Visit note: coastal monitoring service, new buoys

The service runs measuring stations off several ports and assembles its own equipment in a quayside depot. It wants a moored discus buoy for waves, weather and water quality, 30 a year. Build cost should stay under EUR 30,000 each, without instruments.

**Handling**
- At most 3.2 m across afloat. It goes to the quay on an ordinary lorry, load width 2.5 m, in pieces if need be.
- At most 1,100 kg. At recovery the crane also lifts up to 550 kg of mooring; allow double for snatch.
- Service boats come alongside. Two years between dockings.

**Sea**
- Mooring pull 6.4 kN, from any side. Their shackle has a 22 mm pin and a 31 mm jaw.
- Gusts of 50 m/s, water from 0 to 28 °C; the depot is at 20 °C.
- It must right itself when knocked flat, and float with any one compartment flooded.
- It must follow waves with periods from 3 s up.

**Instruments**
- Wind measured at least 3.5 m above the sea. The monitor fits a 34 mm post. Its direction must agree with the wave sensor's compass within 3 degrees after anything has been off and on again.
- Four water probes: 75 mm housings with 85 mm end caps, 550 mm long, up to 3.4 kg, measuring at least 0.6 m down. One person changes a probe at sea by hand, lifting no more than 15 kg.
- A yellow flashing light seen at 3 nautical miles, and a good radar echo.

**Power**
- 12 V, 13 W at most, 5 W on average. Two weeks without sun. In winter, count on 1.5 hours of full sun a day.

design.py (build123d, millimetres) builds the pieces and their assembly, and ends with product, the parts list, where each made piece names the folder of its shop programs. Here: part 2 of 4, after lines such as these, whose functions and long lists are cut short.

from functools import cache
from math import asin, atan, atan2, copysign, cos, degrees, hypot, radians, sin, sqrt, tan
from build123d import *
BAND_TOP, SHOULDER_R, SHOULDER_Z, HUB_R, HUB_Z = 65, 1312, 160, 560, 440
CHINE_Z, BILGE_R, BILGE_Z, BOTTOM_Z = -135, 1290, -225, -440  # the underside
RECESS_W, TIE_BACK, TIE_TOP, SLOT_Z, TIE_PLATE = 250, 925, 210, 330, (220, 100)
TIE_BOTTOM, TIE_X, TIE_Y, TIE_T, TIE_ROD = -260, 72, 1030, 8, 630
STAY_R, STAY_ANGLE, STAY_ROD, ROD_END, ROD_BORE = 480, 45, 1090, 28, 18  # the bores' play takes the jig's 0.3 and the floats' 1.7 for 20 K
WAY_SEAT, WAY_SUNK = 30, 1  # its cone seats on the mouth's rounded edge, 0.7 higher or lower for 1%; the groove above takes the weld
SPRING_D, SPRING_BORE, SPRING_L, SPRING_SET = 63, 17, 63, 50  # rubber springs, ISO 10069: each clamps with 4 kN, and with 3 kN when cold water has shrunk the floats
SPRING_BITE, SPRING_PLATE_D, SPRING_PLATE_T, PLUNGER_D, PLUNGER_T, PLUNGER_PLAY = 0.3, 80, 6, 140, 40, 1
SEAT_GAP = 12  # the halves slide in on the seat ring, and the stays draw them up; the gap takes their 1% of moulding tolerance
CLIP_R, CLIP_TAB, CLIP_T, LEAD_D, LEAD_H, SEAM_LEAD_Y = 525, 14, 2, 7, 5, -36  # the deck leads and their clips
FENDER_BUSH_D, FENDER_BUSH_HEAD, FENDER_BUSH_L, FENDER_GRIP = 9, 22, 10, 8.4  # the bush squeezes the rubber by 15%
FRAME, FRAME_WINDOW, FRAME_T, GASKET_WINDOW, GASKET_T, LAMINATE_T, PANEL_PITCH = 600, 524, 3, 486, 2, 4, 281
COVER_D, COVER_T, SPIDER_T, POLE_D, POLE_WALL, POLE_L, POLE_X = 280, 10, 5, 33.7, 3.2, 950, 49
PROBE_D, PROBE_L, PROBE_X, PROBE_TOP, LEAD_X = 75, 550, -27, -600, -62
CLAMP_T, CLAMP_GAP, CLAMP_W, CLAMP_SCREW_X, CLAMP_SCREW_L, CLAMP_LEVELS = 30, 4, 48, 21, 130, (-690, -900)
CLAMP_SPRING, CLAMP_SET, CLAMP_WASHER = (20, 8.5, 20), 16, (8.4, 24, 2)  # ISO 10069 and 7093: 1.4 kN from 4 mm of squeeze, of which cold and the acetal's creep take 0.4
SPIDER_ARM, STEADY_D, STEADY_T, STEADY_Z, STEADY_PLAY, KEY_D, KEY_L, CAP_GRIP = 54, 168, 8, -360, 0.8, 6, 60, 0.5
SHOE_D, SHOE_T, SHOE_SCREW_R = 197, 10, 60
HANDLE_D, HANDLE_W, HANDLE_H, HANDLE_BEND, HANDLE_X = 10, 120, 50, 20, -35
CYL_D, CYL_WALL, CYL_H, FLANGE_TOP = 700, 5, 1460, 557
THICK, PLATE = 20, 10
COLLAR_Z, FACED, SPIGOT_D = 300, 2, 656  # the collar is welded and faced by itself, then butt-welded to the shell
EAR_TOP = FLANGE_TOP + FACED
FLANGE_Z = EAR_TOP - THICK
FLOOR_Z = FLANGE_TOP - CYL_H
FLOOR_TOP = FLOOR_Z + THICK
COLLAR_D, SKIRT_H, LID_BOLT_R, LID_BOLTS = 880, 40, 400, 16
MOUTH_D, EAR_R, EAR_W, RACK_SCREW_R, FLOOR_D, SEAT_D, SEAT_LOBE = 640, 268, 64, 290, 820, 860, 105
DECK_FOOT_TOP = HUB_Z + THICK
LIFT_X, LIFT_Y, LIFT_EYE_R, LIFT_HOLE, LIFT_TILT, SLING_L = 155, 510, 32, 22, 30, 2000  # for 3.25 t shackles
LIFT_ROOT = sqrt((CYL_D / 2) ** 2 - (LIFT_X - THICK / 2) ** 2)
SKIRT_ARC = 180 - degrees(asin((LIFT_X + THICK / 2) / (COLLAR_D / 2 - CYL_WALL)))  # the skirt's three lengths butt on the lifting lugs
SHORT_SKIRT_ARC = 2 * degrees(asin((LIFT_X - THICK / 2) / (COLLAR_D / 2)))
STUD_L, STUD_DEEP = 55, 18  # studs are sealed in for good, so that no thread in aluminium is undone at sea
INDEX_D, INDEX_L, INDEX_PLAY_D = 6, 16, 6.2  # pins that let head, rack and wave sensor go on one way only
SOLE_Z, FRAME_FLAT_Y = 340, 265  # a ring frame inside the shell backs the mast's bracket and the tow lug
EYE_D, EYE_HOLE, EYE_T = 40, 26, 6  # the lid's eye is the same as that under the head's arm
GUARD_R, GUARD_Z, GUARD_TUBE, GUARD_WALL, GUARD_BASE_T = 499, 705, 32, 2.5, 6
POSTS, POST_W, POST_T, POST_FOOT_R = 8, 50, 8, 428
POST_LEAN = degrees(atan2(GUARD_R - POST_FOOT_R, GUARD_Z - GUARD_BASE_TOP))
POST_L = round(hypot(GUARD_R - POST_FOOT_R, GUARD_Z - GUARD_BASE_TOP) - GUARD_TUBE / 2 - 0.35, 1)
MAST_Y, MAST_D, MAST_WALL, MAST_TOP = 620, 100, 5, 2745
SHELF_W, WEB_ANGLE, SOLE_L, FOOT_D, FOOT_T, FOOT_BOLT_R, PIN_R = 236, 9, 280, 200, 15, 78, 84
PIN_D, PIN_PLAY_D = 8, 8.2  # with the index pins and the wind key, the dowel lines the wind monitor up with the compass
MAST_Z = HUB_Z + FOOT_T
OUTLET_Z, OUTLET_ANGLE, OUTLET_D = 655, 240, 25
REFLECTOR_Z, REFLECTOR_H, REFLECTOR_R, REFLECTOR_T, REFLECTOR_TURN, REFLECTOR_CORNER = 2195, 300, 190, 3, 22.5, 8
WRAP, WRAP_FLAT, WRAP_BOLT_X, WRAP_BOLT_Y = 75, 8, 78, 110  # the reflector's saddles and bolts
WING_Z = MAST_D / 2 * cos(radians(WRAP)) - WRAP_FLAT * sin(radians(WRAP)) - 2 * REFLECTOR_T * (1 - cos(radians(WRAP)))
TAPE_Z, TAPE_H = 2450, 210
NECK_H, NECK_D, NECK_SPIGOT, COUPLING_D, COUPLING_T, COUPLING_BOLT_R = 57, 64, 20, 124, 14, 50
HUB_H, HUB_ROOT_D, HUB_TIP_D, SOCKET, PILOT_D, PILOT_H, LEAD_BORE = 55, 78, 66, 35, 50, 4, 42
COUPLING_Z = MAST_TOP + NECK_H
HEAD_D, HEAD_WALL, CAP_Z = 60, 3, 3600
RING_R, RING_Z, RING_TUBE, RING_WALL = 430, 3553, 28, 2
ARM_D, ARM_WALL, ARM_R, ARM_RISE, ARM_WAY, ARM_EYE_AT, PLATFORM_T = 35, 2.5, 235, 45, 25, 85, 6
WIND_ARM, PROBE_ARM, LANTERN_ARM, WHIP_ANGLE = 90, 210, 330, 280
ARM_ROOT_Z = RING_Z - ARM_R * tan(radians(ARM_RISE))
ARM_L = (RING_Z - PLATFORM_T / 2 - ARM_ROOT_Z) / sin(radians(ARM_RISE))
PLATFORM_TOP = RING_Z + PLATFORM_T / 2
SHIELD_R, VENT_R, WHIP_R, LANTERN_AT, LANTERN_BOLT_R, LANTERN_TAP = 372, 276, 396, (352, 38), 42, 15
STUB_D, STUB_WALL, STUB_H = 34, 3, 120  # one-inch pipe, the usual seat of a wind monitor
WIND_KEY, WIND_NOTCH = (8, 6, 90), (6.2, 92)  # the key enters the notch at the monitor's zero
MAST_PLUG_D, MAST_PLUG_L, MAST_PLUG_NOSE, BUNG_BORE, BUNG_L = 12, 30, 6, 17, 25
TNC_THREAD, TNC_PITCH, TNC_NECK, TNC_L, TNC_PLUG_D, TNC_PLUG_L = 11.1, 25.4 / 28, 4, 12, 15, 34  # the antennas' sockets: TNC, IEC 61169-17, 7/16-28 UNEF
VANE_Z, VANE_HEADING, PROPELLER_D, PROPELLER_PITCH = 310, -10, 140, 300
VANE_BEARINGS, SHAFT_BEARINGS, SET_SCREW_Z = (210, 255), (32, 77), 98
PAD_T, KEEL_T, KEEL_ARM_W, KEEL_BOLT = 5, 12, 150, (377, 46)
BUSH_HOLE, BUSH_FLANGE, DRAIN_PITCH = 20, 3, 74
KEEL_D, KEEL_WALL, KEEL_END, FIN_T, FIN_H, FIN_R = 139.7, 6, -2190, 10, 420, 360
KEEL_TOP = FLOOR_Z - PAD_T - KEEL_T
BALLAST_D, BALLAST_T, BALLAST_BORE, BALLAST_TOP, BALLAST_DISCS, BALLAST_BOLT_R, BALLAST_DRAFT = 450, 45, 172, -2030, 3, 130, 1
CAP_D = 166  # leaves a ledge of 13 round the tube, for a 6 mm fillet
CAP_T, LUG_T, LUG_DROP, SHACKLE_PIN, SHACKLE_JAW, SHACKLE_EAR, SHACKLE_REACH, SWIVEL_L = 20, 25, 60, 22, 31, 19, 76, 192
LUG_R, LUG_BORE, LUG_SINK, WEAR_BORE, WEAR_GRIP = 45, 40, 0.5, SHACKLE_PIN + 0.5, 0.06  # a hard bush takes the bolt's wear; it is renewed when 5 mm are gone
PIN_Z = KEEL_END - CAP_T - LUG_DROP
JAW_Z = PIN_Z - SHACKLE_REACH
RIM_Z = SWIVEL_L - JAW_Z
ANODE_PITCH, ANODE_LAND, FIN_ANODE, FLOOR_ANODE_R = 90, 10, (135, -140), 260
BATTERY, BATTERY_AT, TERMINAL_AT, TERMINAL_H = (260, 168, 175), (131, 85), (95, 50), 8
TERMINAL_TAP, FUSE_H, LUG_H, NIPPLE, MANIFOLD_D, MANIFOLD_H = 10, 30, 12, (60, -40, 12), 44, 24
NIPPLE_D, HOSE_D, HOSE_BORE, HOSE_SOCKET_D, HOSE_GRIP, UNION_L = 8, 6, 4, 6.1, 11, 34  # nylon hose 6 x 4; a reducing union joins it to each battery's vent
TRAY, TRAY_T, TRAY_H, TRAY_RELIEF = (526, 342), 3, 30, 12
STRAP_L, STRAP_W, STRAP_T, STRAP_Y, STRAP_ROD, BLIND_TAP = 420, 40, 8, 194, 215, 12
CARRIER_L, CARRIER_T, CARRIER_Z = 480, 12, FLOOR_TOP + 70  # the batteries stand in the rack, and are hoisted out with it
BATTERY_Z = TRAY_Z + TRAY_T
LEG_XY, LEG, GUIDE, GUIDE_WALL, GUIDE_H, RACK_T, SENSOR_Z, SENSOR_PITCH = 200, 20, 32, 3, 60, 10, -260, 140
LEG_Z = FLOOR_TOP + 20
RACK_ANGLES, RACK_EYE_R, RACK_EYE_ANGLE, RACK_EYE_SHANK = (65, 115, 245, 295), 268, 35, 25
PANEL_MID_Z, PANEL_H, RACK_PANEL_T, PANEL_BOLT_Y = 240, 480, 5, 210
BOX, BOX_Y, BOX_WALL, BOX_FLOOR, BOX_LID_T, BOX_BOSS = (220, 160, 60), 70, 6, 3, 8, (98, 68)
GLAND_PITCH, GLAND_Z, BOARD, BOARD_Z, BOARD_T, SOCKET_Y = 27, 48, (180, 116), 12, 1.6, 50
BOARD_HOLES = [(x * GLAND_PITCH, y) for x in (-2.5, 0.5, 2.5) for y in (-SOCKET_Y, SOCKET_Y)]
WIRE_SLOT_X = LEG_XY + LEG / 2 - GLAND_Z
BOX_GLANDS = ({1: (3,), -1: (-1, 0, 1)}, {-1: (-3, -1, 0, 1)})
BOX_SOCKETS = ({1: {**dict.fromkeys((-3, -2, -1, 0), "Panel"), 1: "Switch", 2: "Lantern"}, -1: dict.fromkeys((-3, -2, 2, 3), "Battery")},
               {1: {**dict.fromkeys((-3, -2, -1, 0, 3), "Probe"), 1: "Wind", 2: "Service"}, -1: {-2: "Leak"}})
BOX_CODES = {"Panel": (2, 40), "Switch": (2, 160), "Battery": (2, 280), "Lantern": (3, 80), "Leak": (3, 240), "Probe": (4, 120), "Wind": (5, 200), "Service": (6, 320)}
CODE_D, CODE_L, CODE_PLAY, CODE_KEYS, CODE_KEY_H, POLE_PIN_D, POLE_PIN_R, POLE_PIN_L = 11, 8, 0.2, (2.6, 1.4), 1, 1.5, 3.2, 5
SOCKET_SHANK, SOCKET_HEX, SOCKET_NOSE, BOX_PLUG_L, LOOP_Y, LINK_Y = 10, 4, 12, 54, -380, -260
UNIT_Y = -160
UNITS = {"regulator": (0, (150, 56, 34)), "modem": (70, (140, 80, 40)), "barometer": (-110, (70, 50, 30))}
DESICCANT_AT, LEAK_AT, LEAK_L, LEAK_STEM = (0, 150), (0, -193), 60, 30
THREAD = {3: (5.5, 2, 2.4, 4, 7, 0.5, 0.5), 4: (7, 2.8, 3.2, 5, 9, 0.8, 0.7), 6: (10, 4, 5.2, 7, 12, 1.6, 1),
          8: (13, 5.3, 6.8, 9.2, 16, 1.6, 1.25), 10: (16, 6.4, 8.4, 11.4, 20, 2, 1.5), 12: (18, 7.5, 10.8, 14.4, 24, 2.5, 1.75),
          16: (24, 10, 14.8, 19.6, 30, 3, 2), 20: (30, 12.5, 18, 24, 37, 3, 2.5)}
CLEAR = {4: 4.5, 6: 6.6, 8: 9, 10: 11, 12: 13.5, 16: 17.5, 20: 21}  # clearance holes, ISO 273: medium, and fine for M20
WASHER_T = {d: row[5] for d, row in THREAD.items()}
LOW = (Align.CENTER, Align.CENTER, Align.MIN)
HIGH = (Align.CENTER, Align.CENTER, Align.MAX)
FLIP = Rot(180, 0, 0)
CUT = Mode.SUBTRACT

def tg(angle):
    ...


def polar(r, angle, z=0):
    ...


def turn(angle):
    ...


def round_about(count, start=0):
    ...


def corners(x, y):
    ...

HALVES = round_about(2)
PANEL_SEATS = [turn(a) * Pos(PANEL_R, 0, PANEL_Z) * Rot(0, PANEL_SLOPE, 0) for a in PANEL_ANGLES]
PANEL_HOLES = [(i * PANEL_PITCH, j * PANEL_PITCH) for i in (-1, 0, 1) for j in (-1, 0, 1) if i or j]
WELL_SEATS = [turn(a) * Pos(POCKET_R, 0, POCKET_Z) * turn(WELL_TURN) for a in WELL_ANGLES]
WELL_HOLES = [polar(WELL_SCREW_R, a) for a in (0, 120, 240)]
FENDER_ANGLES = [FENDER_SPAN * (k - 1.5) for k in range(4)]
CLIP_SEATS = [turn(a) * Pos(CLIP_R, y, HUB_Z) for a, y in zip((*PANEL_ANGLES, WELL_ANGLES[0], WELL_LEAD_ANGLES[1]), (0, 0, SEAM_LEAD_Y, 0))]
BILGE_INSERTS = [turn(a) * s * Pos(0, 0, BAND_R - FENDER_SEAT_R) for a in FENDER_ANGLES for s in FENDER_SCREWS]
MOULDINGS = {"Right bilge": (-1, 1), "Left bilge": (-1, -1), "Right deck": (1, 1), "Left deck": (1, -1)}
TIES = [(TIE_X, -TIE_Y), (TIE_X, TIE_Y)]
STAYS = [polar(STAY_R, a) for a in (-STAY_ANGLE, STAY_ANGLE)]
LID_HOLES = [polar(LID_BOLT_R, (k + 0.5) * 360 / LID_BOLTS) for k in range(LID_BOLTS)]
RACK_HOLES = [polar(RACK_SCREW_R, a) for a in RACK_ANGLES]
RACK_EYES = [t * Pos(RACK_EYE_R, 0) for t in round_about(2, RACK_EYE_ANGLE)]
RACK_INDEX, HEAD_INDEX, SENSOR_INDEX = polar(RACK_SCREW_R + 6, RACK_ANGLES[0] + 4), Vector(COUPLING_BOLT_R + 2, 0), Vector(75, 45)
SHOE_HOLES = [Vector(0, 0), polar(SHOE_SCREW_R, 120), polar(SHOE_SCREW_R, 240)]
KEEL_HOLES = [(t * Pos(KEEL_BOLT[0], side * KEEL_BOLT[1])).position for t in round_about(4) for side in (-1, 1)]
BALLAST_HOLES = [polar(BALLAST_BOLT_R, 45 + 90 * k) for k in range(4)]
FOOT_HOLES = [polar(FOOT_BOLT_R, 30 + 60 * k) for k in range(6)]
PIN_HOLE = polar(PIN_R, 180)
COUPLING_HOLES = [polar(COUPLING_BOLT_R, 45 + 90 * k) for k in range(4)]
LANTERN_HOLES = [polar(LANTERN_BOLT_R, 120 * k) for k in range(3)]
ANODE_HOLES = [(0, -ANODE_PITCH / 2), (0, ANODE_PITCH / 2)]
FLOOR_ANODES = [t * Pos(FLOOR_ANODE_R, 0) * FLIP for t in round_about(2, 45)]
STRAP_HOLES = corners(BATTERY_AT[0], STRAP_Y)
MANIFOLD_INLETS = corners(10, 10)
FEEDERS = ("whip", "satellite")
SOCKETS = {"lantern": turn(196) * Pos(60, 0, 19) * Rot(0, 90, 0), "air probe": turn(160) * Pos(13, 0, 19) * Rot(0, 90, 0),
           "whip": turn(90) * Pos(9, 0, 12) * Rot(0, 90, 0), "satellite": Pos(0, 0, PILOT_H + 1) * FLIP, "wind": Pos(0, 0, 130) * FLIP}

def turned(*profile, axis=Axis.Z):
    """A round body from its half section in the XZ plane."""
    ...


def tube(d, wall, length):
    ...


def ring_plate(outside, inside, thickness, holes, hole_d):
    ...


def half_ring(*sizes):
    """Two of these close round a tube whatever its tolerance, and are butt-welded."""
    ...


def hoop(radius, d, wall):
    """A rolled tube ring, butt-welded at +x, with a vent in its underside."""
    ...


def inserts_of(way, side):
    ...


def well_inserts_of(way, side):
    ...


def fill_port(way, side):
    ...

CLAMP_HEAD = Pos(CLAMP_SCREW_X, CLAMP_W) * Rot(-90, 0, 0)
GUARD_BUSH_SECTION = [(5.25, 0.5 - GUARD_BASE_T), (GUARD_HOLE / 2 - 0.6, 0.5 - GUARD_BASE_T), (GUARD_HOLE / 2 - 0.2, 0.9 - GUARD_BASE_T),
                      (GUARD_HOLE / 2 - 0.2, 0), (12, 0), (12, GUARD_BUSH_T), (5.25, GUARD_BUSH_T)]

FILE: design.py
def make_guard_bush():
    return turned(*GUARD_BUSH_SECTION)


def make_lid_nut():
    """Flange nut M10, ISO 7043."""
    with BuildPart() as p:
        add(nut(10))
        Cone(10.9, 9, 2, align=LOW)
        Hole(5)
    return p.part


def make_guard_post():
    with BuildPart() as p:
        with BuildSketch(Plane.XZ):
            Polygon((-POST_T / 2, -POST_T / 2 * tg(POST_LEAN)), (POST_T / 2, POST_T / 2 * tg(POST_LEAN)), (POST_T / 2, POST_L), (-POST_T / 2, POST_L), align=None)
        extrude(amount=POST_W / 2, both=True)
    return p.part


def make_guard_ring():
    return hoop(GUARD_R, GUARD_TUBE, GUARD_WALL)


# Mast
def make_mast_foot():
    with BuildPart() as p:
        add(ring_plate(FOOT_D, 40, FOOT_T, FOOT_HOLES, CLEAR[12]))
        with Locations(PIN_HOLE):
            Hole(PIN_PLAY_D / 2)
    return p.part


def make_mast_gusset():
    with BuildPart() as p:
        with BuildSketch():
            Polygon((0, 0), (42, 0), (42, 10), (8, 100), (0, 100), align=None)
        extrude(amount=PLATFORM_T)
    return p.part


def make_mast_tube():
    with BuildPart() as p:
        add(tube(MAST_D, MAST_WALL, MAST_TOP - MAST_Z))
        with Locations(Pos(0, 0, OUTLET_Z - MAST_Z) * turn(OUTLET_ANGLE) * Rot(0, 90, 0)):
            Cylinder(OUTLET_D / 2, MAST_D, align=LOW, mode=CUT)
    return p.part


def grommet(hole_d, groove):
    r = hole_d / 2
    return turned((r - 3, -groove - 2.8), (r + 1, -groove - 2.8), (r + 1, -groove), (r, -groove), (r, 0), (r + 4, 0), (r + 3, 3), (r - 3, 3))


def make_grommet():
    return grommet(OUTLET_D, 7.2)


def make_arm_grommet():
    return grommet(ARM_WAY, PLATFORM_T)


NECK_SECTION = [(LEAD_BORE / 2, -NECK_SPIGOT), (MAST_D / 2 - MAST_WALL - 1.2, -NECK_SPIGOT), (MAST_D / 2 - MAST_WALL - 0.2, 1 - NECK_SPIGOT),
                (MAST_D / 2 - MAST_WALL - 0.2, 0), (MAST_D / 2, 0), (MAST_D / 2, 8), (NECK_D / 2, 30), (NECK_D / 2, NECK_H - COUPLING_T),
                (COUPLING_D / 2, NECK_H - COUPLING_T), (COUPLING_D / 2, NECK_H), (PILOT_D / 2 + 0.5, NECK_H), (PILOT_D / 2, NECK_H - 0.5),
                (PILOT_D / 2, NECK_H - PILOT_H - 1), (LEAD_BORE / 2, NECK_H - PILOT_H - 1)]


def make_mast_neck():
    with BuildPart() as p:
        add(turned(*NECK_SECTION))
        with Locations([h + Vector(0, 0, NECK_H) for h in COUPLING_HOLES]):
            Cylinder(4, COUPLING_T, align=HIGH, mode=CUT)
        with Locations(HEAD_INDEX + Vector(0, 0, NECK_H)):
            Cylinder(INDEX_D / 2, COUPLING_T, align=HIGH, mode=CUT)
    return p.part


def make_lead_bung():
    """Closes round the sleeved leads and wedges in the mast's neck, so that their weight hangs here and not on the head's ways."""
    r = LEAD_BORE / 2
    return turned((BUNG_BORE / 2, -BUNG_L), (r - 1, -BUNG_L), (r + 0.5, 5 - BUNG_L), (r + 0.5, 0), (BUNG_BORE / 2, 0))


def make_reflective_sleeve():
    return tube(MAST_D + 1, 0.5, TAPE_H)


def make_reflector_half():
    """Two wings and the saddle between them; the mast runs along y."""
    t = REFLECTOR_T
    with BuildPart() as p:
        with BuildSketch(Plane.XZ):
            with BuildLine():
                ends = []
                for out in (0, t):
                    saddle = CenterArc((0, 0), MAST_D / 2 + out, 90, -WRAP)
                    flat = PolarLine(saddle @ 1, WRAP_FLAT, -WRAP)
                    bend = JernArc(flat @ 1, flat % 1, 2 * t - out, WRAP)
                    ends.append(Line(bend @ 1, (REFLECTOR_R, WING_Z + out)) @ 1)
                Line(*ends)
                mirror(about=Plane.YZ)
            make_face()
        extrude(amount=REFLECTOR_H / 2, both=True)
        fillet([e for e in p.edges().filter_by(Axis.Z) if abs(e.center().X) > REFLECTOR_R - 1], REFLECTOR_CORNER)
        with Locations(corners(WRAP_BOLT_X, WRAP_BOLT_Y)):
            Hole(CLEAR[6] / 2)
    return p.part


def make_reflector_fin():
    with BuildPart() as p:
        with BuildSketch() as outline:
            Rectangle(REFLECTOR_R - MAST_D / 2 - REFLECTOR_T, REFLECTOR_H, align=(Align.MIN, Align.CENTER))
            fillet(outline.vertices().group_by(Axis.X)[-1], REFLECTOR_CORNER)
        extrude(amount=REFLECTOR_T)
    return p.part


# Sensor head
HUB_SECTION = [(LEAD_BORE / 2, -PILOT_H), (PILOT_D / 2 - 0.6, -PILOT_H), (PILOT_D / 2 - 0.1, 0.5 - PILOT_H), (PILOT_D / 2 - 0.1, 0), (COUPLING_D / 2, 0),
               (COUPLING_D / 2, PLATE), (HUB_ROOT_D / 2, PLATE), (HUB_TIP_D / 2, HUB_H), (HEAD_D / 2 + 0.7, HUB_H), (HEAD_D / 2 + 0.2, HUB_H - 0.5),
               (HEAD_D / 2 + 0.2, HUB_H - SOCKET), (LEAD_BORE / 2, HUB_H - SOCKET)]
HEAD_Z = COUPLING_Z + HUB_H - SOCKET
HEAD_L = CAP_Z - (HUB_H - SOCKET) - HEAD_Z
ARM_WAY_Z = ARM_ROOT_Z + (HEAD_D - HEAD_WALL) / 2 * tg(ARM_RISE) - HEAD_Z
ARMS = (WIND_ARM, PROBE_ARM, LANTERN_ARM)


def make_head_hub():
    with BuildPart() as p:
        add(turned(*HUB_SECTION))
        with Locations(COUPLING_HOLES):
            Hole(CLEAR[8] / 2)
        with Locations(HEAD_INDEX):
            Hole(INDEX_PLAY_D / 2)
    return p.part


def make_head_tube():
    with BuildPart() as p:
        add(tube(HEAD_D, HEAD_WALL, HEAD_L))
        with Locations([Pos(0, 0, ARM_WAY_Z) * turn(a) * Rot(0, 90, 0) for a in ARMS]):
            Cylinder(ARM_WAY / 2, HEAD_D, align=LOW, mode=CUT)
    return p.part


def make_head_arm():
    upright = Rot(0, ARM_RISE - 90, 0)
    with BuildPart() as p:
        add(tube(ARM_D, ARM_WALL, ARM_L + ARM_D))
        split(bisect_by=Plane(Pos(0, 0, ARM_L) * upright), keep=Keep.BOTTOM)
        with Locations(upright):
            Cylinder(HEAD_D / 2, 300, mode=CUT)
    return p.part


def platform(holes=(), hole_d=0):
    inner = RING_R - RING_TUBE / 2
    with BuildPart() as p:
        with BuildSketch():
            with Locations((ARM_R, 0)):
                Circle(42)
            Polygon(Vector(ARM_R, 0) + polar(42, -115), (inner, -130), (inner, 130), Vector(ARM_R, 0) + polar(42, 115), align=None)
            Circle(inner, mode=Mode.INTERSECT)
            with Locations((ARM_R, 0)):
                Circle(ARM_WAY / 2, mode=CUT)
            for at in holes:
                with Locations(at):
                    Circle(hole_d / 2, mode=CUT)
        extrude(amount=PLATFORM_T)
    return p.part


def make_wind_platform():
    return platform()


def make_probe_platform():
    return platform([(SHIELD_R, 0), (VENT_R, 0)], 13)


def make_lantern_platform():
    return platform([Vector(LANTERN_AT) + h for h in LANTERN_HOLES], CLEAR[6])


def make_whip_tab():
    with BuildPart() as p:
        with BuildSketch():
            with Locations((WHIP_R + 22, 0)):
                SlotCenterToCenter(44, 36)
            Circle(RING_R - RING_TUBE / 2, mode=Mode.INTERSECT)
            with Locations((WHIP_R, 0)):
                Circle(6.5, mode=CUT)
        extrude(amount=PLATFORM_T)
    return p.part


def make_sensor_ring():
    return hoop(RING_R, RING_TUBE, RING_WALL)


def make_wind_stub():
    return tube(STUB_D, STUB_WALL, STUB_H)


def make_wind_key():
    with BuildPart() as p:
        Box(*WIND_KEY, align=LOW)
    return p.part


def make_mast_plug():
    """Slim enough to be drawn through the outlet, the head's ways and the arms beside the other leads."""
    r = MAST_PLUG_D / 2
    return turned((0, -MAST_PLUG_NOSE), (4, -MAST_PLUG_NOSE), (4, 0), (r, 0), (r, 12), (r - 1, 13), (r - 1, MAST_PLUG_L - 8), (3.5, MAST_PLUG_L), (0, MAST_PLUG_L))


def make_feeder_plug():
    """A sealed TNC plug; it passes the outlet and the head's ways beside another lead with 5 mm to spare."""
    r, bore = TNC_PLUG_D / 2, TNC_THREAD / 2
    return turned((bore, TNC_NECK), (r - 0.5, TNC_NECK), (r, TNC_NECK + 0.5), (r, TNC_L + 6), (5, TNC_L + 8), (3.5, TNC_PLUG_L), (0, TNC_PLUG_L), (0, TNC_L), (bore, TNC_L))


def with_socket(body, name):
    with BuildPart() as p:
        add(body)
        with Locations(SOCKETS[name]):
            if name in FEEDERS:
                with Locations((0, 0, TNC_L)):
                    Cylinder(TNC_THREAD / 2, TNC_L + TNC_NECK, align=HIGH)
            else:
                Cylinder(4, MAST_PLUG_NOSE + 1, align=HIGH, mode=CUT)
    return p.part


STEM = [(0, -24), (6, -24), (6, 0)]  # the M12 stem of a small instrument


def make_air_probe():
    louvres = [point for z in range(66, 126, 12) for point in ((20, z), (32, z), (32, z + 3), (20, z + 10))]
    return with_socket(turned(*STEM, (13, 0), (13, 66), *louvres, (20, 126), (32, 126), (28, 140), (16, 149), (0, 152)), "air probe")


def make_pressure_port():
    return turned(*STEM, (14, 0), (14, 22), (7, 34), (7, 62), (3, 78), (0, 78))


def make_whip_antenna():
    return with_socket(turned(*STEM, (9, 0), (9, 22), (6, 60), (2, 66), (2, 250), (4.5, 254), (4.5, 286), (1.5, 290), (1.5, 420), (0, 420)), "whip")


def make_satellite_antenna():
    with BuildPart() as p:
        add(turned((0, PILOT_H + 1), (PILOT_D / 2, PILOT_H + 1), (PILOT_D / 2, 0), (COUPLING_D / 2, 0), (COUPLING_D / 2, 8), (54, 14), (30, 21), (0, 23)))
        with Locations(COUPLING_HOLES):
            Cylinder(4, 10, align=LOW, mode=CUT)
    return with_socket(p.part, "satellite")


def make_lantern_base():
    with BuildPart() as p:
        add(turned((0, 0), (58, 0), (60, 6), (60, 34), (55, 42), (0, 42)))
        with Locations(LANTERN_HOLES):
            Cylinder(3, LANTERN_TAP, align=LOW, mode=CUT)
    return with_socket(p.part, "lantern")


def make_lantern_lens():
    prisms = [point for z in range(46, 106, 12) for point in ((51, z), (54, z + 6))]
    return turned((46, 42), (51, 42), *prisms, (51, 106), (48, 114), (0, 120), (0, 116), (46, 110))


def make_lantern_lamp():
    return turned((0, 42), (12, 42), (12, 68), (22, 68), (22, 84), (0, 84))


# Wind monitor
def make_wind_post():
    with BuildPart() as p:
        add(turned((STUB_D / 2 + 0.1, 80), (23, 80), (23, 128), (16, 140), (16, 200), (6.4, 200), (6.4, VANE_BEARINGS[0]), (5, VANE_BEARINGS[0]),
                   (5, 272), (0, 272), (0, 130), (12, 130), (12, STUB_H), (STUB_D / 2 + 0.1, STUB_H)))
        with Locations(Pos(0, 0, SET_SCREW_Z) * Rot(0, 90, 0)):
            Cylinder(3, 30, align=LOW, mode=CUT)
        with Locations((-STUB_D / 2, 0)):
            Box(STUB_D, *WIND_NOTCH, align=LOW, mode=CUT)
    return with_socket(p.part, "wind")


def make_vane_potentiometer():
    return turned((0, 272), (11, 272), (11, 288), (0, 288))


def make_speed_coil():
    return turned((4, 288), (12, 288), (12, 298), (4, 298))


def make_wind_vane():
    low, high = VANE_BEARINGS
    back, front = SHAFT_BEARINGS
    with BuildPart() as p:
        with Locations((0, 0, 188)):
            Cylinder(19.5, VANE_Z - 188, align=LOW)
        with Locations((0, 0, VANE_Z)):
            add(turned((-240, 0), (84, 0), (84, 11), (35, 21), (-25, 21), (-60, 11), (-240, 5), axis=Axis.X))
        with BuildSketch(Plane.XZ) as fin:
            with Locations((0, VANE_Z)):
                Polygon((-300, -85), (-205, -78), (-190, 0), (-205, 78), (-300, 85), align=None)
            fillet(fin.vertices(), 12)
        extrude(amount=2, both=True)
        add(turned((0, 188), (17.5, 188), (17.5, 204), (9.5, 204), (9.5, low + 5), (8.3, low + 5), (8.3, high), (9.5, high), (9.5, 266), (14, 266),
                   (14, VANE_Z + 12), (0, VANE_Z + 12)), mode=CUT)
        with Locations((0, 0, VANE_Z)):
            add(turned((0, 0), (84, 0), (84, 6.5), (front, 6.5), (front, 5), (back + 5, 5), (back + 5, 6.5), (28, 6.5), (28, 10), (0, 10), axis=Axis.X), mode=CUT)
    return p.part


def make_propeller():
    with BuildSketch(Plane.XY.offset(88)) as blades:
        Rectangle(PROPELLER_D, 3)
        Rectangle(3, PROPELLER_D)
    with BuildPart() as p:
        add(Solid.extrude_linear_with_rotation(blades.sketch.face(), (0, 0, 88), (0, 0, 16), 360 * 16 / PROPELLER_PITCH))
        add(turned((2, 86), (11, 86), (11, 106), (6, 116), (0, 119), (0, 102), (2, 102)))
        Cylinder(2, 102, align=LOW, mode=CUT)
    return p.part


def make_propeller_shaft():
    return turned((0, 16), (2, 16), (2, 102), (0, 102))


def make_speed_magnet():
    return turned((2, 16), (8, 16), (8, 22), (2, 22))


def bearing_ring(inside, outside):
    return tube(outside, (outside - inside) / 2, 5)


# Keel
def make_keel_pad():
    with BuildPart() as p:
        with BuildSketch():
            with Locations((KEEL_BOLT[0] - 30, 0)):
                RectangleRounded(120, KEEL_ARM_W, 20)
            with Locations([(KEEL_BOLT[0], side * KEEL_BOLT[1]) for side in (-1, 1)]):
                Circle(CLEAR[16] / 2, mode=CUT)
        extrude(amount=PAD_T)
    return p.part


BUSH_SECTION = [(8.25, 1 - THICK), (9.4, 1 - THICK), (9.9, 1.5 - THICK), (9.9, 0), (16, 0), (16, BUSH_FLANGE), (8.25, BUSH_FLANGE)]


def make_keel_bush():
    return turned(*BUSH_SECTION)


def make_keel_head():
    with BuildPart() as p:
        with BuildSketch() as outline:
            RectangleRounded(FLOOR_D, KEEL_ARM_W, 25)
            RectangleRounded(KEEL_ARM_W, FLOOR_D, 25)
            fillet(outline.vertices().sort_by_distance((0, 0))[:4], 60)
            Circle(30, mode=CUT)
            with Locations(KEEL_HOLES):
                Circle(CLEAR[16] / 2, mode=CUT)
        extrude(amount=KEEL_T)
    return p.part


def make_keel_tube():
    return tube(KEEL_D, KEEL_WALL, KEEL_TOP - KEEL_END)


def make_keel_fin():
    reach = FIN_R - KEEL_D / 2
    with BuildPart() as p:
        with BuildSketch():
            Polygon((0, -15), (0, -FIN_H), (20, -FIN_H), (reach, -20), (reach, 0), (15, 0), align=None)
        extrude(amount=FIN_T)
        with Locations((FIN_ANODE[0] - KEEL_D / 2, FIN_ANODE[1])), Locations(ANODE_HOLES):
            Hole(4)
    return p.part


def make_ballast_flange():
    return half_ring(2 * BALLAST_BOLT_R + 80, KEEL_D, KEEL_T, BALLAST_HOLES, CLEAR[20])


def ballast_body():
    draft = BALLAST_T * tg(BALLAST_DRAFT)
    with BuildPart() as p:
        with BuildSketch(Plane.XZ) as section:
            Polygon((BALLAST_BORE / 2, 0), (BALLAST_D / 2, 0), (BALLAST_D / 2 - draft, BALLAST_T), (BALLAST_BORE / 2 + draft, BALLAST_T), align=None)
            fillet(section.vertices().group_by(Axis.Y)[-1], 6)
        revolve(axis=Axis.Z)
    return p.part


def make_ballast_disc():
    with BuildPart() as p:
        add(ballast_body())
        with Locations(BALLAST_HOLES):
            Hole(CLEAR[20] / 2)
    return p.part


def make_keel_cap():
    with BuildPart() as p:
        with BuildSketch():
            Circle(CAP_D / 2)
            with GridLocations(DRAIN_PITCH, 0, 2, 1):
                Circle(10, mode=CUT)  # the tube floods and drains
        extrude(amount=CAP_T)
    return p.part


def make_mooring_lug():
    with BuildPart() as p:
        with BuildSketch():
            Circle(LUG_R)
            Polygon(polar(LUG_R, -9), (55, LUG_DROP), (-55, LUG_DROP), polar(LUG_R, 189), align=None)
        extrude(amount=LUG_T)
        with Locations((0, 0, LUG_T)):
            CounterSinkHole(LUG_BORE / 2, LUG_BORE / 2 + LUG_SINK, counter_sink_angle=90)
    return p.part


WEAR_R = (LUG_BORE + WEAR_GRIP) / 2
WEAR_SECTION = [(WEAR_BORE / 2, 0), (WEAR_R - 0.5, 0), (WEAR_R, 2), (WEAR_R, LUG_T), (WEAR_BORE / 2, LUG_T)]


def make_mooring_bush():
    """Drawn into the lug, and out again, with a bolt. The shackle's ears shut it in, and the keel's anodes guard it."""
    return turned(*WEAR_SECTION)


def make_anode():
    with BuildPart() as p:
        with BuildSketch():
            SlotOverall(150, 60, rotation=90)
        extrude(amount=30, taper=10)
        with Locations((0, 0, 30)), Locations(ANODE_HOLES):
            CounterBoreHole(4.5, 9, 30 - ANODE_LAND)
    return p.part


# Mooring
GRIP = SHACKLE_JAW + 2 * SHACKLE_EAR
SPLIT_PIN_AT = GRIP + 21


def make_shackle():
    """A 19 mm bolt-type bow shackle, 4.75 t; its bolt lies along x."""
    centre = -SHACKLE_PIN / 2 - SHACKLE_REACH + 25.3
    with BuildPart() as p:
        with BuildLine(Plane.XZ) as path:
            bow = CenterArc((0, centre), 35, 12, -204)
            PolarLine(bow @ 0, 42, 102)
            PolarLine(bow @ 1, 42, 78)
        with BuildSketch(Plane(path.wire() ^ 0)):
            Circle(9.5)
        sweep(path=path.wire())
        with Locations([Pos(side * (SHACKLE_JAW + SHACKLE_EAR) / 2, 0) * Rot(0, 90, 0) for side in (-1, 1)]):
            Cylinder(23, SHACKLE_EAR)
        with Locations([Pos(side * GRIP / 2, 0) * Rot(0, side * 90, 0) for side in (-1, 1)]):
            Cylinder(21, 10, align=LOW, mode=CUT)
        with Locations(Rot(0, 90, 0)):
            Hole(SHACKLE_PIN / 2 + 0.2)
    return p.part


def make_shackle_bolt():
    with BuildPart() as p:
        with BuildSketch():
            RegularPolygon(17, 6, major_radius=False)
        extrude(amount=13)
        Cylinder(SHACKLE_PIN / 2, GRIP + 32, align=HIGH)
        chamfer(p.edges().group_by(Axis.Z)[0], 1.5)
        with Locations(Pos(0, 0, -SPLIT_PIN_AT) * Rot(90, 0, 0)):
            Hole(2.5)
    return p.part


def make_shackle_nut():
    with BuildPart() as p:
        with BuildSketch():
            RegularPolygon(17, 6, major_radius=False)
            Circle(SHACKLE_PIN / 2, mode=CUT)
        extrude(amount=18)
    return p.part


def make_split_pin():
    with BuildPart() as p:
        Cylinder(2.52, 40)
        with Locations(Pos(0, 0, 23) * Rot(90, 0, 0)):
            Torus(4.5, 1.8)
    return p.part


def make_swivel_jaw():
    """The upper half of a jaw-and-eye swivel; its bolt lies along y."""
    with BuildPart() as p:
        with BuildSketch(Plane.XZ):
            Circle(23)
            with Locations((0, -32)):
                Rectangle(40, 64)
            Circle(SHACKLE_PIN / 2 + 0.2, mode=CUT)
        extrude(amount=GRIP / 2, both=True)
        Box(60, SHACKLE_JAW, 84, mode=CUT)
        add(turned((0, -108), (18, -108), (18, -92), (11, -92), (11, -64), (0, -64)))
    return p.part


def make_swivel_eye():
    with BuildPart() as p:
        with BuildLine(Plane.XZ) as path:
            bow = CenterArc((0, 42 - SWIVEL_L), 32, 0, -180)
            Line(bow @ 0, (32, -80))
            Line(bow @ 1, (-32, -80))
        with BuildSketch(Plane(path.wire() ^ 0)):
            Circle(10)
        sweep(path=path.wire())
        with BuildSketch(Plane.XY.offset(-91.9)):
            SlotOverall(90, 46)
            Circle(11.2, mode=CUT)
        extrude(amount=27)
    return p.part


# Batteries and rack
TERMINALS = {pole: Pos(pole * TERMINAL_AT[0], TERMINAL_AT[1], BATTERY[2] + TERMINAL_H) for pole in (1, -1)}


def make_battery():
    with BuildPart() as p:
        Box(*BATTERY, align=LOW)
        fillet(p.edges().filter_by(Axis.Z), 8)
        chamfer(p.faces().sort_by(Axis.Z)[0].edges(), 3)
        with Locations(*TERMINALS.values()):
            Cylinder(9, TERMINAL_H, align=HIGH)
            Cylinder(3, TERMINAL_TAP, align=HIGH, mode=CUT)
        with Locations((*NIPPLE[:2], BATTERY[2])):
            Cylinder(NIPPLE_D / 2, NIPPLE[2], align=LOW)  # all six cells vent here
    return p.part


def make_vent_union():
    """Each of its two nuts closes a ferrule: the lower on the battery's spigot, the upper on the hose."""
    with BuildPart() as p:
        Cylinder(6, UNION_L, align=LOW)
        for z, flats, height in ((0, 14, HOSE_GRIP), (UNION_L / 2 - 2, 13, 4), (UNION_L - HOSE_GRIP, 13, HOSE_GRIP)):
            with BuildSketch(Plane.XY.offset(z)):
                RegularPolygon(flats / 2, 6, major_radius=False)
            extrude(amount=height)
        Hole(HOSE_BORE / 2)
        Cylinder(NIPPLE_D / 2, HOSE_GRIP, align=LOW, mode=CUT)
        with Locations((0, 0, UNION_L)):
            Cylinder(HOSE_SOCKET_D / 2, HOSE_GRIP, align=HIGH, mode=CUT)
    return p.part


def make_gas_manifold():
    """Four push-in sockets in its face and one in its side open into one chamber."""
    with BuildPart() as p:
        add(turned((0, -8), (3, -8), (3, 0), (MANIFOLD_D / 2, 0), (MANIFOLD_D / 2, MANIFOLD_H), (0, MANIFOLD_H), (0, 15), (4, 15), (4, 7), (17, 7), (17, 3), (0, 3)))
        with Locations([Pos(*at, MANIFOLD_H) for at in MANIFOLD_INLETS], Pos(0, MANIFOLD_D / 2, MANIFOLD_H / 2) * Rot(-90, 0, 0)):
            Cylinder(HOSE_SOCKET_D / 2, HOSE_GRIP, align=HIGH, mode=CUT)
            Cylinder(HOSE_BORE / 2, MANIFOLD_H - 4, align=HIGH, mode=CUT)
    return p.part


def terminal_fitting(d, height):
    """Under its insulating cap an M6 screw holds the wire's ring lug."""
    return turned((0, 2 - TERMINAL_TAP), (3, 2 - TERMINAL_TAP), (3, 0), (d / 2, 0), (d / 2, height - 4), (d / 2 - 3, height), (0, height))


def make_terminal_fuse():
    return terminal_fitting(24, FUSE_H)


def make_terminal_lug():
    return terminal_fitting(20, LUG_H)


def make_battery_shelf():
    with BuildPart() as p:
        with BuildSketch():
            Rectangle(CARRIER_L, 2 * LEG_XY - LEG)
            Rectangle(2 * LEG_XY - LEG, 2 * LEG_XY + LEG)
            with Locations(LEAK_AT):
                Circle(CLEAR[12] / 2, mode=CUT)
        extrude(amount=CARRIER_T)
        with Locations(STRAP_HOLES):
            Hole(4)
    return p.part


def make_battery_tray():
    t = TRAY_T
    with BuildPart() as p:
        for plane, span, width in ((Plane.XZ, *TRAY), (Plane.YZ, *TRAY[::-1])):
            with BuildSketch(plane):
                RectangleRounded(span + 2 * t, 4 * TRAY_H, 2 * t, align=(Align.CENTER, Align.MIN))
                with Locations((0, t)):
                    RectangleRounded(span, 4 * TRAY_H, t, align=(Align.CENTER, Align.MIN), mode=CUT)
                Rectangle(2 * span, 2 * TRAY_H, mode=Mode.INTERSECT)
            extrude(amount=width / 2 - TRAY_RELIEF, both=True)
    return p.part


def make_battery_strap():
    with BuildPart() as p:
        Box(STRAP_W, STRAP_L, STRAP_T, align=LOW)
        with GridLocations(0, 2 * STRAP_Y, 1, 2):
            Hole(CLEAR[8] / 2)
    return p.part


def make_rack_guide():
    with BuildPart() as p:
        with BuildSketch():
            Rectangle(GUIDE, GUIDE)
            Rectangle(GUIDE - 2 * GUIDE_WALL, GUIDE - 2 * GUIDE_WALL, mode=CUT)
        extrude(amount=GUIDE_H)
    return p.part


LEG_HOLES = [PANEL_MID_Z + side * PANEL_BOLT_Y - LEG_Z for side in (-1, 1)]


def make_rack_leg():
    with BuildPart() as p:
        Box(LEG, LEG, EAR_TOP - LEG_Z, align=LOW)
        with Locations([Pos(0, 0, z) * Rot(0, 90, 0) for z in LEG_HOLES]):
            Hole(3)
    return p.part


def make_leg_ferrule():
    """Its taper finds the guide, and its rubber takes up the weldments' tolerance without rattling."""
    with BuildPart() as p:
        with BuildSketch() as section:
            RectangleRounded(GUIDE - 2 * GUIDE_WALL + 0.6, GUIDE - 2 * GUIDE_WALL + 0.6, 6)
        extrude(amount=25)
        extrude(section.sketch, amount=-12, taper=22)
        Box(LEG - 0.4, LEG - 0.4, 25, align=LOW, mode=CUT)
    return p.part


def make_rack_ring():
    with BuildPart() as p:
        add(ring_plate(2 * RACK_SCREW_R + 36, 480, RACK_T, RACK_HOLES, CLEAR[8]))
        with Locations(RACK_EYES):
            Hole(CLEAR[10] / 2)
        with Locations(RACK_INDEX):
            Hole(INDEX_PLAY_D / 2)
    return p.part


def make_rack_eye():
    """Eye bolt M10, DIN 580; two carry the rack's 115 kg."""
    with BuildPart() as p:
        Cone(12.5, 11, 10, align=LOW)
        with Locations(Pos(0, 0, 23) * Rot(0, 90, 0)):
            Torus(17.5, 5)
        Cylinder(5, RACK_EYE_SHANK, align=HIGH)
    return p.part


SHELF_HOLES = [*corners(SENSOR_PITCH / 2, SENSOR_PITCH / 2), DESICCANT_AT, (0, 0)]


def make_sensor_shelf():
    with BuildPart() as p:
        with BuildSketch():
            Rectangle(2 * LEG_XY + LEG, 2 * LEG_XY - LEG)
            Rectangle(2 * LEG_XY - LEG, 2 * LEG_XY + LEG)
            with GridLocations(2 * WIRE_SLOT_X, 0, 2, 1):
                SlotOverall(240, 40, rotation=90, mode=CUT)
        extrude(amount=PLATE)
        with Locations(SHELF_HOLES):
            Hole(3)
        with Locations(SENSOR_INDEX):
            Hole(INDEX_D / 2)
    return p.part

def unit_holes(kind):
    x, (length, _, _) = UNITS[kind]
    return [(x + side * (length / 2 + 8), UNIT_Y) for side in (-1, 1)]


BOX_HOLES = [(x, y + BOX_Y) for x, y in corners(*BOX_BOSS)]


def rack_panel(*kinds):
    with BuildPart() as p:
        with BuildSketch():
            RectangleRounded(2 * LEG_XY + LEG + 4, PANEL_H, 6)
            with Locations(corners(LEG_XY, PANEL_BOLT_Y)):
                Circle(CLEAR[6] / 2, mode=CUT)
            with Locations(BOX_HOLES):
                Circle(CLEAR[4] / 2, mode=CUT)
        extrude(amount=RACK_PANEL_T)
        with Locations([h for kind in kinds for h in unit_holes(kind)]):
            Hole(2)
    return p.part


def make_power_panel():
    return rack_panel("regulator")


def make_logger_panel():
    return rack_panel("modem", "barometer")


def entries(*kinds):
    return [Pos(k * GLAND_PITCH, side * BOX[1] / 2, GLAND_Z) * Rot(-90 * side, 0, 0) for rows in kinds for side, row in rows.items() for k in row]


def coded_entries(box, code):
    return entries({side: [k for k in row if row[k] == code] for side, row in BOX_SOCKETS[box].items()})


def box_base(box):
    with BuildPart() as p:
        Box(*BOX, align=LOW)
        fillet(p.edges().filter_by(Axis.Z), 8)
        with Locations((0, 0, BOX_FLOOR)):
            Box(BOX[0] - 2 * BOX_WALL, BOX[1] - 2 * BOX_WALL, BOX[2], align=LOW, mode=CUT)
        with Locations(corners(BOX_BOSS[0] + 1, BOX_BOSS[1] + 1)):
            Box(14, 14, BOX[2], align=LOW)
        with Locations(BOARD_HOLES):
            Cylinder(3.5, BOARD_Z, align=LOW)
        with Locations([(x, y, BOARD_Z) for x, y in BOARD_HOLES]):
            Cylinder(1.5, 8, align=HIGH, mode=CUT)
        with Locations([(x, y, z) for x, y in corners(*BOX_BOSS) for z in (0, BOX[2])]):
            Cylinder(2, 24, mode=CUT)
        with Locations(entries(BOX_GLANDS[box], BOX_SOCKETS[box])):
            Cylinder(8, BOX_WALL, align=HIGH, mode=CUT)
    return p.part


def box_threads(box):
    return ([thread(3, (x, y, BOARD_Z), (x, y, BOARD_Z - 8)) for x, y in BOARD_HOLES]
            + [thread(4, (x, y, z), (x, y, end)) for x, y in corners(*BOX_BOSS) for z, end in ((0, 12), (BOX[2], BOX[2] - 12))]
            + [thread(16, at.position, (at * Pos(0, 0, -BOX_WALL)).position, pitch=1.5) for at in entries(BOX_GLANDS[box], BOX_SOCKETS[box])])


def make_power_box():
    return box_base(0)


def make_logger_box():
    return box_base(1)


def keyed_section(code, play):
    with BuildSketch(Plane.XY.offset(SOCKET_HEX + SOCKET_NOSE)) as section:
        Circle((CODE_D + play) / 2)
        for angle, width in zip((0, BOX_CODES[code][1]), CODE_KEYS):
            Rectangle((CODE_D + play) / 2 + CODE_KEY_H, width + play, angle, align=(Align.MIN, Align.CENTER))
    return section.sketch


def make_box_socket(code):
    """Its pins stand back in a keyed mouth, so a wrong plug never reaches them."""
    with BuildPart() as p:
        with BuildSketch():
            RegularPolygon(9.5, 6, major_radius=False)
        extrude(amount=SOCKET_HEX)
        Cylinder(8, SOCKET_HEX + SOCKET_NOSE, align=LOW)
        Cylinder(8, SOCKET_SHANK, align=HIGH)
        extrude(keyed_section(code, CODE_PLAY), amount=-CODE_L, mode=CUT)
        with Locations((0, 0, SOCKET_HEX + SOCKET_NOSE - CODE_L)), PolarLocations(POLE_PIN_R, BOX_CODES[code][0]):
            Cylinder(POLE_PIN_D / 2, POLE_PIN_L, align=LOW)
    return p.part


def make_box_plug(code):
    nose = SOCKET_HEX + SOCKET_NOSE
    with BuildPart() as p:
        add(turned((8, SOCKET_HEX), (11, SOCKET_HEX), (11, nose + 4), (9, nose + 6), (9, BOX_PLUG_L - 14), (6, BOX_PLUG_L), (0, BOX_PLUG_L), (0, nose), (8, nose)))
        extrude(keyed_section(code, 0), amount=-CODE_L)
        with Locations((0, 0, nose - CODE_L)), PolarLocations(POLE_PIN_R, BOX_CODES[code][0]):
            Cylinder(POLE_PIN_D / 2, POLE_PIN_L + 1, align=LOW, mode=CUT)
    return p.part


def make_box_lid():
    with BuildPart() as p:
        Box(BOX[0], BOX[1], BOX_LID_T, align=LOW)
        fillet(p.edges().filter_by(Axis.Z), 8)
        Box(2 * BOX_BOSS[0] - 14, BOX[1] - 2 * BOX_WALL, BOX_LID_T - 3, align=LOW, mode=CUT)
        with Locations(corners(*BOX_BOSS)):
            Hole(CLEAR[4] / 2)
    return p.part


def bare_board():
    with BuildPart() as p:
        with BuildSketch():
            Rectangle(*BOARD)
            with Locations(BOARD_HOLES):
                Circle(1.6, mode=CUT)
        extrude(amount=BOARD_T)
    return p.part


def make_power_board():
    return bare_board()


def make_logger_board():
    return bare_board()


def flanged_unit(kind):
    length, width, height = UNITS[kind][1]
    with BuildPart() as p:
        Box(length, width, height, align=LOW)
        fillet(p.edges().group_by(Axis.Z)[-1], 3)
        Box(length + 30, width, 3, align=LOW)
        with GridLocations(length + 16, 0, 2, 1):
            Hole(CLEAR[4] / 2)
    return p.part


def make_wave_sensor():
    with BuildPart() as p:
        Cylinder(70, 120, align=LOW)
        fillet(p.edges().group_by(Axis.Z)[-1], 8)
        with BuildSketch():
            RectangleRounded(SENSOR_PITCH + 24, SENSOR_PITCH + 24, 12)
            with Locations(corners(SENSOR_PITCH / 2, SENSOR_PITCH / 2)):
                Circle(CLEAR[6] / 2, mode=CUT)
            with Locations(SENSOR_INDEX):
                Circle(INDEX_PLAY_D / 2, mode=CUT)
        extrude(amount=6)
    return p.part


def make_desiccant():
    return turned((0, -8), (3, -8), (3, 0), (35, 0), (35, 110), (30, 115), (0, 115))


def make_leak_sensor():
    """Hangs under the rack, with its tip just above the floor."""
    return turned((0, -LEAK_STEM), (6, -LEAK_STEM), (6, 0), (10, 0), (10, LEAK_L - 4), (6, LEAK_L), (0, LEAK_L))


# Standard parts
@cache
def hex_bolt(d, length):
    with BuildPart() as p:
        with BuildSketch():
            RegularPolygon(THREAD[d][0] / 2, 6, major_radius=False)
        extrude(amount=THREAD[d][1])
        Cylinder(d / 2, length, align=HIGH)
    return p.part


@cache
def socket_screw(d, length, head_d, head_h, key, crown=0):
    with BuildPart() as p:
        Cylinder(head_d / 2, head_h, align=LOW)
        if crown:
            fillet(p.edges().group_by(Axis.Z)[-1], crown)
        Cylinder(d / 2, length, align=HIGH)
        with BuildSketch(Plane.XY.offset(head_h)):
            RegularPolygon(key / 2, 6, major_radius=False)
        extrude(amount=-0.55 * head_h, mode=CUT)
    return p.part


def cap_screw(d, length):
    return socket_screw(d, length, {3: 5.5, 4: 7, 6: 10, 8: 13}[d], d, {3: 2.5, 4: 3, 6: 5, 8: 6}[d])


def button_screw(length):
    return socket_screw(6, length, 10.5, 3.3, 4, 2.7)


@cache
def nut(d, height=0):
    flats, _, plain, locking = THREAD[d][:4]
    with BuildPart() as p:
        with BuildSketch():
            RegularPolygon(flats / 2, 6, major_radius=False)
        extrude(amount=height or plain)
        if not height:
            Cylinder(0.45 * flats, locking, align=LOW)
        Hole(d / 2)
    return p.part


@cache
def washer(d):
    return tube(THREAD[d][4], (THREAD[d][4] - {6: 6.4, 8: 8.4, 10: 10.5}.get(d, d + 1)) / 2, WASHER_T[d])


@cache
def rod(d, length):
    with BuildPart() as p:
        Cylinder(d / 2, length, align=HIGH)
    return p.part


def dowel(d, length):
    return turned((0, 0), (0.4 * d, 0), (d / 2, d / 10), (d / 2, length - d / 10), (0.4 * d, length), (0, length))


def make_gland():
    with BuildPart() as p:
        add(turned((0, -8), (8, -8), (8, 0), (7.6, 0), (7.6, 5.5), (10.6, 5.5), (10.6, 19), (7.6, 25), (0, 25)))
        with BuildSketch():
            RegularPolygon(9.5, 6, major_radius=False)
        extrude(amount=3.5)
        Hole(4.5)
    return p.part


def thread(d, start, end, male=False, pitch=0):
    return {"male": male, "d": d, "pitch": pitch or THREAD[d][6], "from": list(start), "to": list(end)}


# Where every copy stands. A fastener's z axis points the way that it comes from.
UP = Pos(0, 0, RIM_Z)
ON_EDGE = Rot(90, 0, 0)
EYE_SEAT = Pos(0, EYE_T / 2) * ON_EDGE
MAST = Pos(0, MAST_Y)
HEAD_ARMS = [MAST * turn(a) * Pos(0, 0, ARM_ROOT_Z) * Rot(0, 90 - ARM_RISE, 0) for a in ARMS]
PANELS = [half * seat for half in HALVES for seat in PANEL_SEATS]
WELLS = [half * seat for half in HALVES for seat in WELL_SEATS]
FENDERS = [half * turn(a) for half in HALVES for a in FENDER_ANGLES]
TIE_SPOTS = [half * Pos(at) for half in HALVES for at in TIES]
STAY_SPOTS = [half * Pos(at) for half in HALVES for at in STAYS]
STAY_TOPS = [at * Pos(0, 0, DECK_FOOT_TOP + BUSH_FLANGE) for at in STAY_SPOTS]
TIE_TOPS = [at * Pos(0, 0, TIE_TOP + TIE_T) for at in TIE_SPOTS]
PLUNGERS = [at * Pos(0, 0, BOTTOM_Z - PLUNGER_T) * FLIP for at in STAY_SPOTS]
SPRING_SEATS = PLUNGERS + [at * Pos(0, 0, TIE_BOTTOM - TIE_T) * FLIP for at in TIE_SPOTS]
PLATE_ANODES = [t * Pos(0, TIE_Y, TIE_BOTTOM - TIE_T) * FLIP for t in HALVES]
PANEL_SPOTS = [p * Pos(h) for p in PANELS for h in PANEL_HOLES]
SHOE_SPOTS = [w * Pos(h) * Pos(0, 0, STEADY_Z) * FLIP for w in WELLS for h in SHOE_HOLES]
CLAMP_HEADS, CLAMP_NUTS = [[w * Pos(0, 0, z) * Rot(a, 0, 0) * CLAMP_HEAD for w in WELLS for z in CLAMP_LEVELS] for a in (0, 180)]
ON_WASHER, ON_SPRING = Pos(0, 0, CLAMP_WASHER[2]), Pos(0, 0, CLAMP_WASHER[2] + CLAMP_SET)
CLIPS = [half * seat for half in HALVES for seat in CLIP_SEATS]
FENDER_SPOTS = [half * at for half in HALVES for at in BILGE_INSERTS]
REFLECTORS = [MAST * t * Pos(0, 0, REFLECTOR_Z) * ON_EDGE for t in round_about(2, REFLECTOR_TURN)]
WIND_SEAT, PROBE_SEAT, LANTERN_SEAT, WHIP_SEAT = [MAST * turn(a) * Pos(0, 0, PLATFORM_TOP) for a in (*ARMS, WHIP_ANGLE)]
UNDER_PLATFORM = Pos(0, 0, -PLATFORM_T)
WIND = WIND_SEAT * Pos(ARM_R, 0) * turn(-WIND_ARM)
VANE = WIND * turn(VANE_HEADING)
NOSE = VANE * Pos(0, 0, VANE_Z) * Rot(0, 90, 0)
LANTERN = LANTERN_SEAT * Pos(LANTERN_AT)
STEMS = [PROBE_SEAT * Pos(SHIELD_R, 0), PROBE_SEAT * Pos(VENT_R, 0), WHIP_SEAT * Pos(WHIP_R, 0)]
MAST_PLUGS = {name: at * SOCKETS[name] for name, at in zip(SOCKETS, (LANTERN, STEMS[0], STEMS[2], MAST * Pos(0, 0, CAP_Z), WIND))}
FINS = [t * Pos(KEEL_D / 2, FIN_T / 2, KEEL_TOP) * ON_EDGE for t in round_about(4)]
ANODES = [Pos(0, 0, FLOOR_Z) * a for a in FLOOR_ANODES] + [f * Pos(FIN_ANODE[0] - KEEL_D / 2, FIN_ANODE[1], FIN_T) for f in FINS[::2]]
MOORING_BOLTS = [Pos(GRIP / 2, 0, PIN_Z) * Rot(0, 90, 0), Pos(0, -GRIP / 2, JAW_Z) * ON_EDGE]
BATTERIES = [Pos(x, y, BATTERY_Z) * turn(0 if y > 0 else 180) for x, y in corners(*BATTERY_AT)]
STRAP_Z = BATTERY_Z + BATTERY[2]
MANIFOLD = Pos(0, 0, SENSOR_Z - PLATE) * FLIP
POWER, LOGGER = [t * Plane((LEG_XY + LEG / 2, 0, PANEL_MID_Z), x_dir=(0, -1, 0), z_dir=(-1, 0, 0)).location for t in HALVES]
BOXES = [panel * Pos(0, BOX_Y) for panel in (POWER, LOGGER)]
UNIT_PANEL = {"regulator": POWER, "modem": LOGGER, "barometer": LOGGER}
PROBE_PORTS, PANEL_PORTS = [*[f"well {k}" for k in range(4)], "air probe"], [f"panel {k}" for k in range(4)]
# Each kind of lead has its own number of poles, so that no plug fits another kind's bulkhead
LID_FITTINGS = {"Bulkhead connector": PROBE_PORTS, "Panel bulkhead": PANEL_PORTS, "Lantern bulkhead": ["lantern"], "Wind bulkhead": ["wind"],
                "Service bulkhead": ["service"], "Antenna bulkhead": ["whip", "satellite"], "Air bulkhead": ["air hose"],
                "Main switch": ["switch"], "Relief valve": ["relief"], "Purge valve": ["purge"], "Gas valve": ["gas"]}
LID_PLUGS = {"Cable plug": PROBE_PORTS, "Panel plug": PANEL_PORTS, "Lantern plug": ["lantern"], "Wind plug": ["wind"],
             "Service cap": ["service"], "Antenna plug": ["whip", "satellite"], "Hose elbow": ["air hose"]}

AT = {
    **{f"{name} {kind}": HALVES for name in MOULDINGS for kind in ("float", "foam")},
    "Fill plug": [half * fill_port(*hand) for half in HALVES for hand in MOULDINGS.values()],
    "Insert": [half * at for half in HALVES for stage in (inserts_of, well_inserts_of) for hand in MOULDINGS.values() for at in stage(*hand)],
    "Fender": FENDERS, "Fender bush": FENDER_SPOTS, "Fender screw": [at * Pos(0, 0, FENDER_BUSH_L) for at in FENDER_SPOTS],
    "Cable clip": CLIPS, "Clip screw": [at * Pos(0, -CLIP_TAB, CLIP_T) for at in CLIPS],
    "Tie plate": [t * Pos(0, TIE_Y, TIE_TOP) for t in HALVES] + [t * Pos(0, TIE_Y, TIE_BOTTOM) * FLIP for t in HALVES],
    "Tie plug": [at * face * Pos(0, 0, -WAY_SUNK) for at in TIE_SPOTS for face in (Pos(0, 0, TIE_TOP), Pos(0, 0, TIE_BOTTOM) * FLIP)],
    "Stay plug": [at * face * Pos(0, 0, -WAY_SUNK) for at in STAY_SPOTS for face in (Pos(0, 0, HUB_Z), Pos(0, 0, BOTTOM_Z) * FLIP)],
    "Tie rod": [at * Pos(0, 0, ROD_END) for at in TIE_TOPS], "Stay rod": [at * Pos(0, 0, ROD_END) for at in STAY_TOPS],
    "Stay bush": [at * Pos(0, 0, DECK_FOOT_TOP) for at in STAY_SPOTS], "Plunger": PLUNGERS,
    "Rubber spring": SPRING_SEATS, "Spring plate": [at * Pos(0, 0, SPRING_SET) for at in SPRING_SEATS],
    "Rod anode": [at * Pos(0, 0, SPRING_SET + SPRING_PLATE_T + WASHER_T[16] + THREAD[16][3]) for at in SPRING_SEATS], "Plate anode": PLATE_ANODES,
    "Solar panel": PANELS, "Panel buffer": [p * t * Pos(PANEL_PITCH, 0, FENDER_GRIP) for p in PANELS for t in round_about(4)],
    "Panel gasket": [p * Pos(0, 0, LAMINATE_T) for p in PANELS],
    "Panel frame": [p * Pos(0, 0, FENDER_GRIP - FRAME_T) for p in PANELS],
    "Panel bush": PANEL_SPOTS, "Panel screw": [at * Pos(0, 0, FENDER_BUSH_L) for at in PANEL_SPOTS],
    "Well cover": WELLS,
    "Well spider": [w * Pos(0, 0, COVER_T) for w in WELLS],
    "Well handle": [w * Pos(HANDLE_X, 0, COVER_T + SPIDER_T) * turn(90) for w in WELLS],
    "Well screw": [w * Pos(h) * Pos(0, 0, COVER_T + SPIDER_T) for w in WELLS for h in WELL_HOLES],
    **{name: [w * Pos(POLE_X, 0, COVER_T - POLE_L) for w in WELLS] for name in ("Probe pole", "Pole cap")},
    "Pole steady": [w * Pos(0, 0, STEADY_Z) for w in WELLS], "Steady shoe": [w * Pos(0, 0, STEADY_Z - SHOE_T) for w in WELLS],
    "Shoe bush": SHOE_SPOTS, "Shoe screw": [at * Pos(0, 0, FENDER_BUSH_L) for at in SHOE_SPOTS],
    "Clamp pin": [w * Pos(POLE_X, -KEY_L / 2, z) * Rot(-90, 0, 0) for w in WELLS for z in CLAMP_LEVELS],
    "Probe clamp": [w * Pos(0, 0, z) * Rot(a, 0, 0) for w in WELLS for z in CLAMP_LEVELS for a in (0, 180)],
    "Clamp washer": [*CLAMP_HEADS, *[at * ON_SPRING for at in CLAMP_HEADS], *CLAMP_NUTS], "Clamp spring": [at * ON_WASHER for at in CLAMP_HEADS],
    "Clamp screw": [at * ON_SPRING * ON_WASHER for at in CLAMP_HEADS], "Clamp nut": [at * ON_WASHER for at in CLAMP_NUTS],
    "Current profiler": [WELLS[0] * Pos(PROBE_X, 0, PROBE_TOP)],
    "Salinity probe": [WELLS[2] * Pos(PROBE_X, 0, PROBE_TOP)],
    "Water sonde": [w * Pos(PROBE_X, 0, PROBE_TOP) for w in WELLS[1::2]],
    "Shell": [Pos(0, 0, FLOOR_TOP)], "Floor": [Pos(0, 0, FLOOR_Z)], "Collar band": [Pos(0, 0, COLLAR_Z)], "Flange": [Pos(0, 0, FLANGE_Z)],
    "Skirt": [turn(90 + a) * Pos(0, 0, FLANGE_Z - SKIRT_H) for a in (0, SKIRT_ARC)], "Short skirt": [turn(SHORT_SKIRT_ARC / 2 - 90) * Pos(0, 0, FLANGE_Z - SKIRT_H)],
    "Seat ring": [half * Pos(0, 0, BOTTOM_Z - SEAT_GAP - PLATE) for half in HALVES],
    "Shell frame": [half * Pos(0, 0, SOLE_Z) for half in HALVES],
    "Deck foot": [Pos(0, 0, HUB_Z), Pos(0, 0, DECK_FOOT_TOP) * Rot(0, 180, 0)],
    "Deck rib": [t * Pos(CYL_D / 2, PLATE / 2, DECK_FOOT_TOP) * ON_EDGE for t in round_about(4, -STAY_ANGLE)],
    "Lifting lug": [turn(-90) * Pos(LIFT_ROOT, side * LIFT_X + THICK / 2, DECK_FOOT_TOP) * ON_EDGE for side in (1, -1)],
    "Tow lug": [turn(-90) * Pos(CYL_D / 2, THICK / 2, SOLE_Z) * ON_EDGE],
    "Mast shelf": [MAST * Pos(0, 0, HUB_Z - THICK)], "Shelf sole": [Pos(0, 0, SOLE_Z)],
    "Shelf rib": [turn(90 + side * WEB_ANGLE) * Pos(CYL_D / 2, PLATE / 2, HUB_Z) * ON_EDGE for side in (-1, 1)],
    "Shelf web": [turn(90 + side * WEB_ANGLE) * Pos(CYL_D / 2, PLATE / 2, HUB_Z - THICK) * ON_EDGE for side in (-1, 1)],
    "Mast dowel": [MAST * Pos(PIN_HOLE) * Pos(0, 0, HUB_Z - 14)],
    "Mast stud": [MAST * Pos(h) * Pos(0, 0, HUB_Z - STUD_DEEP + STUD_L) for h in FOOT_HOLES],
    "Lid stud": [Pos(h) * Pos(0, 0, FLANGE_TOP - STUD_DEEP + STUD_L) for h in LID_HOLES],
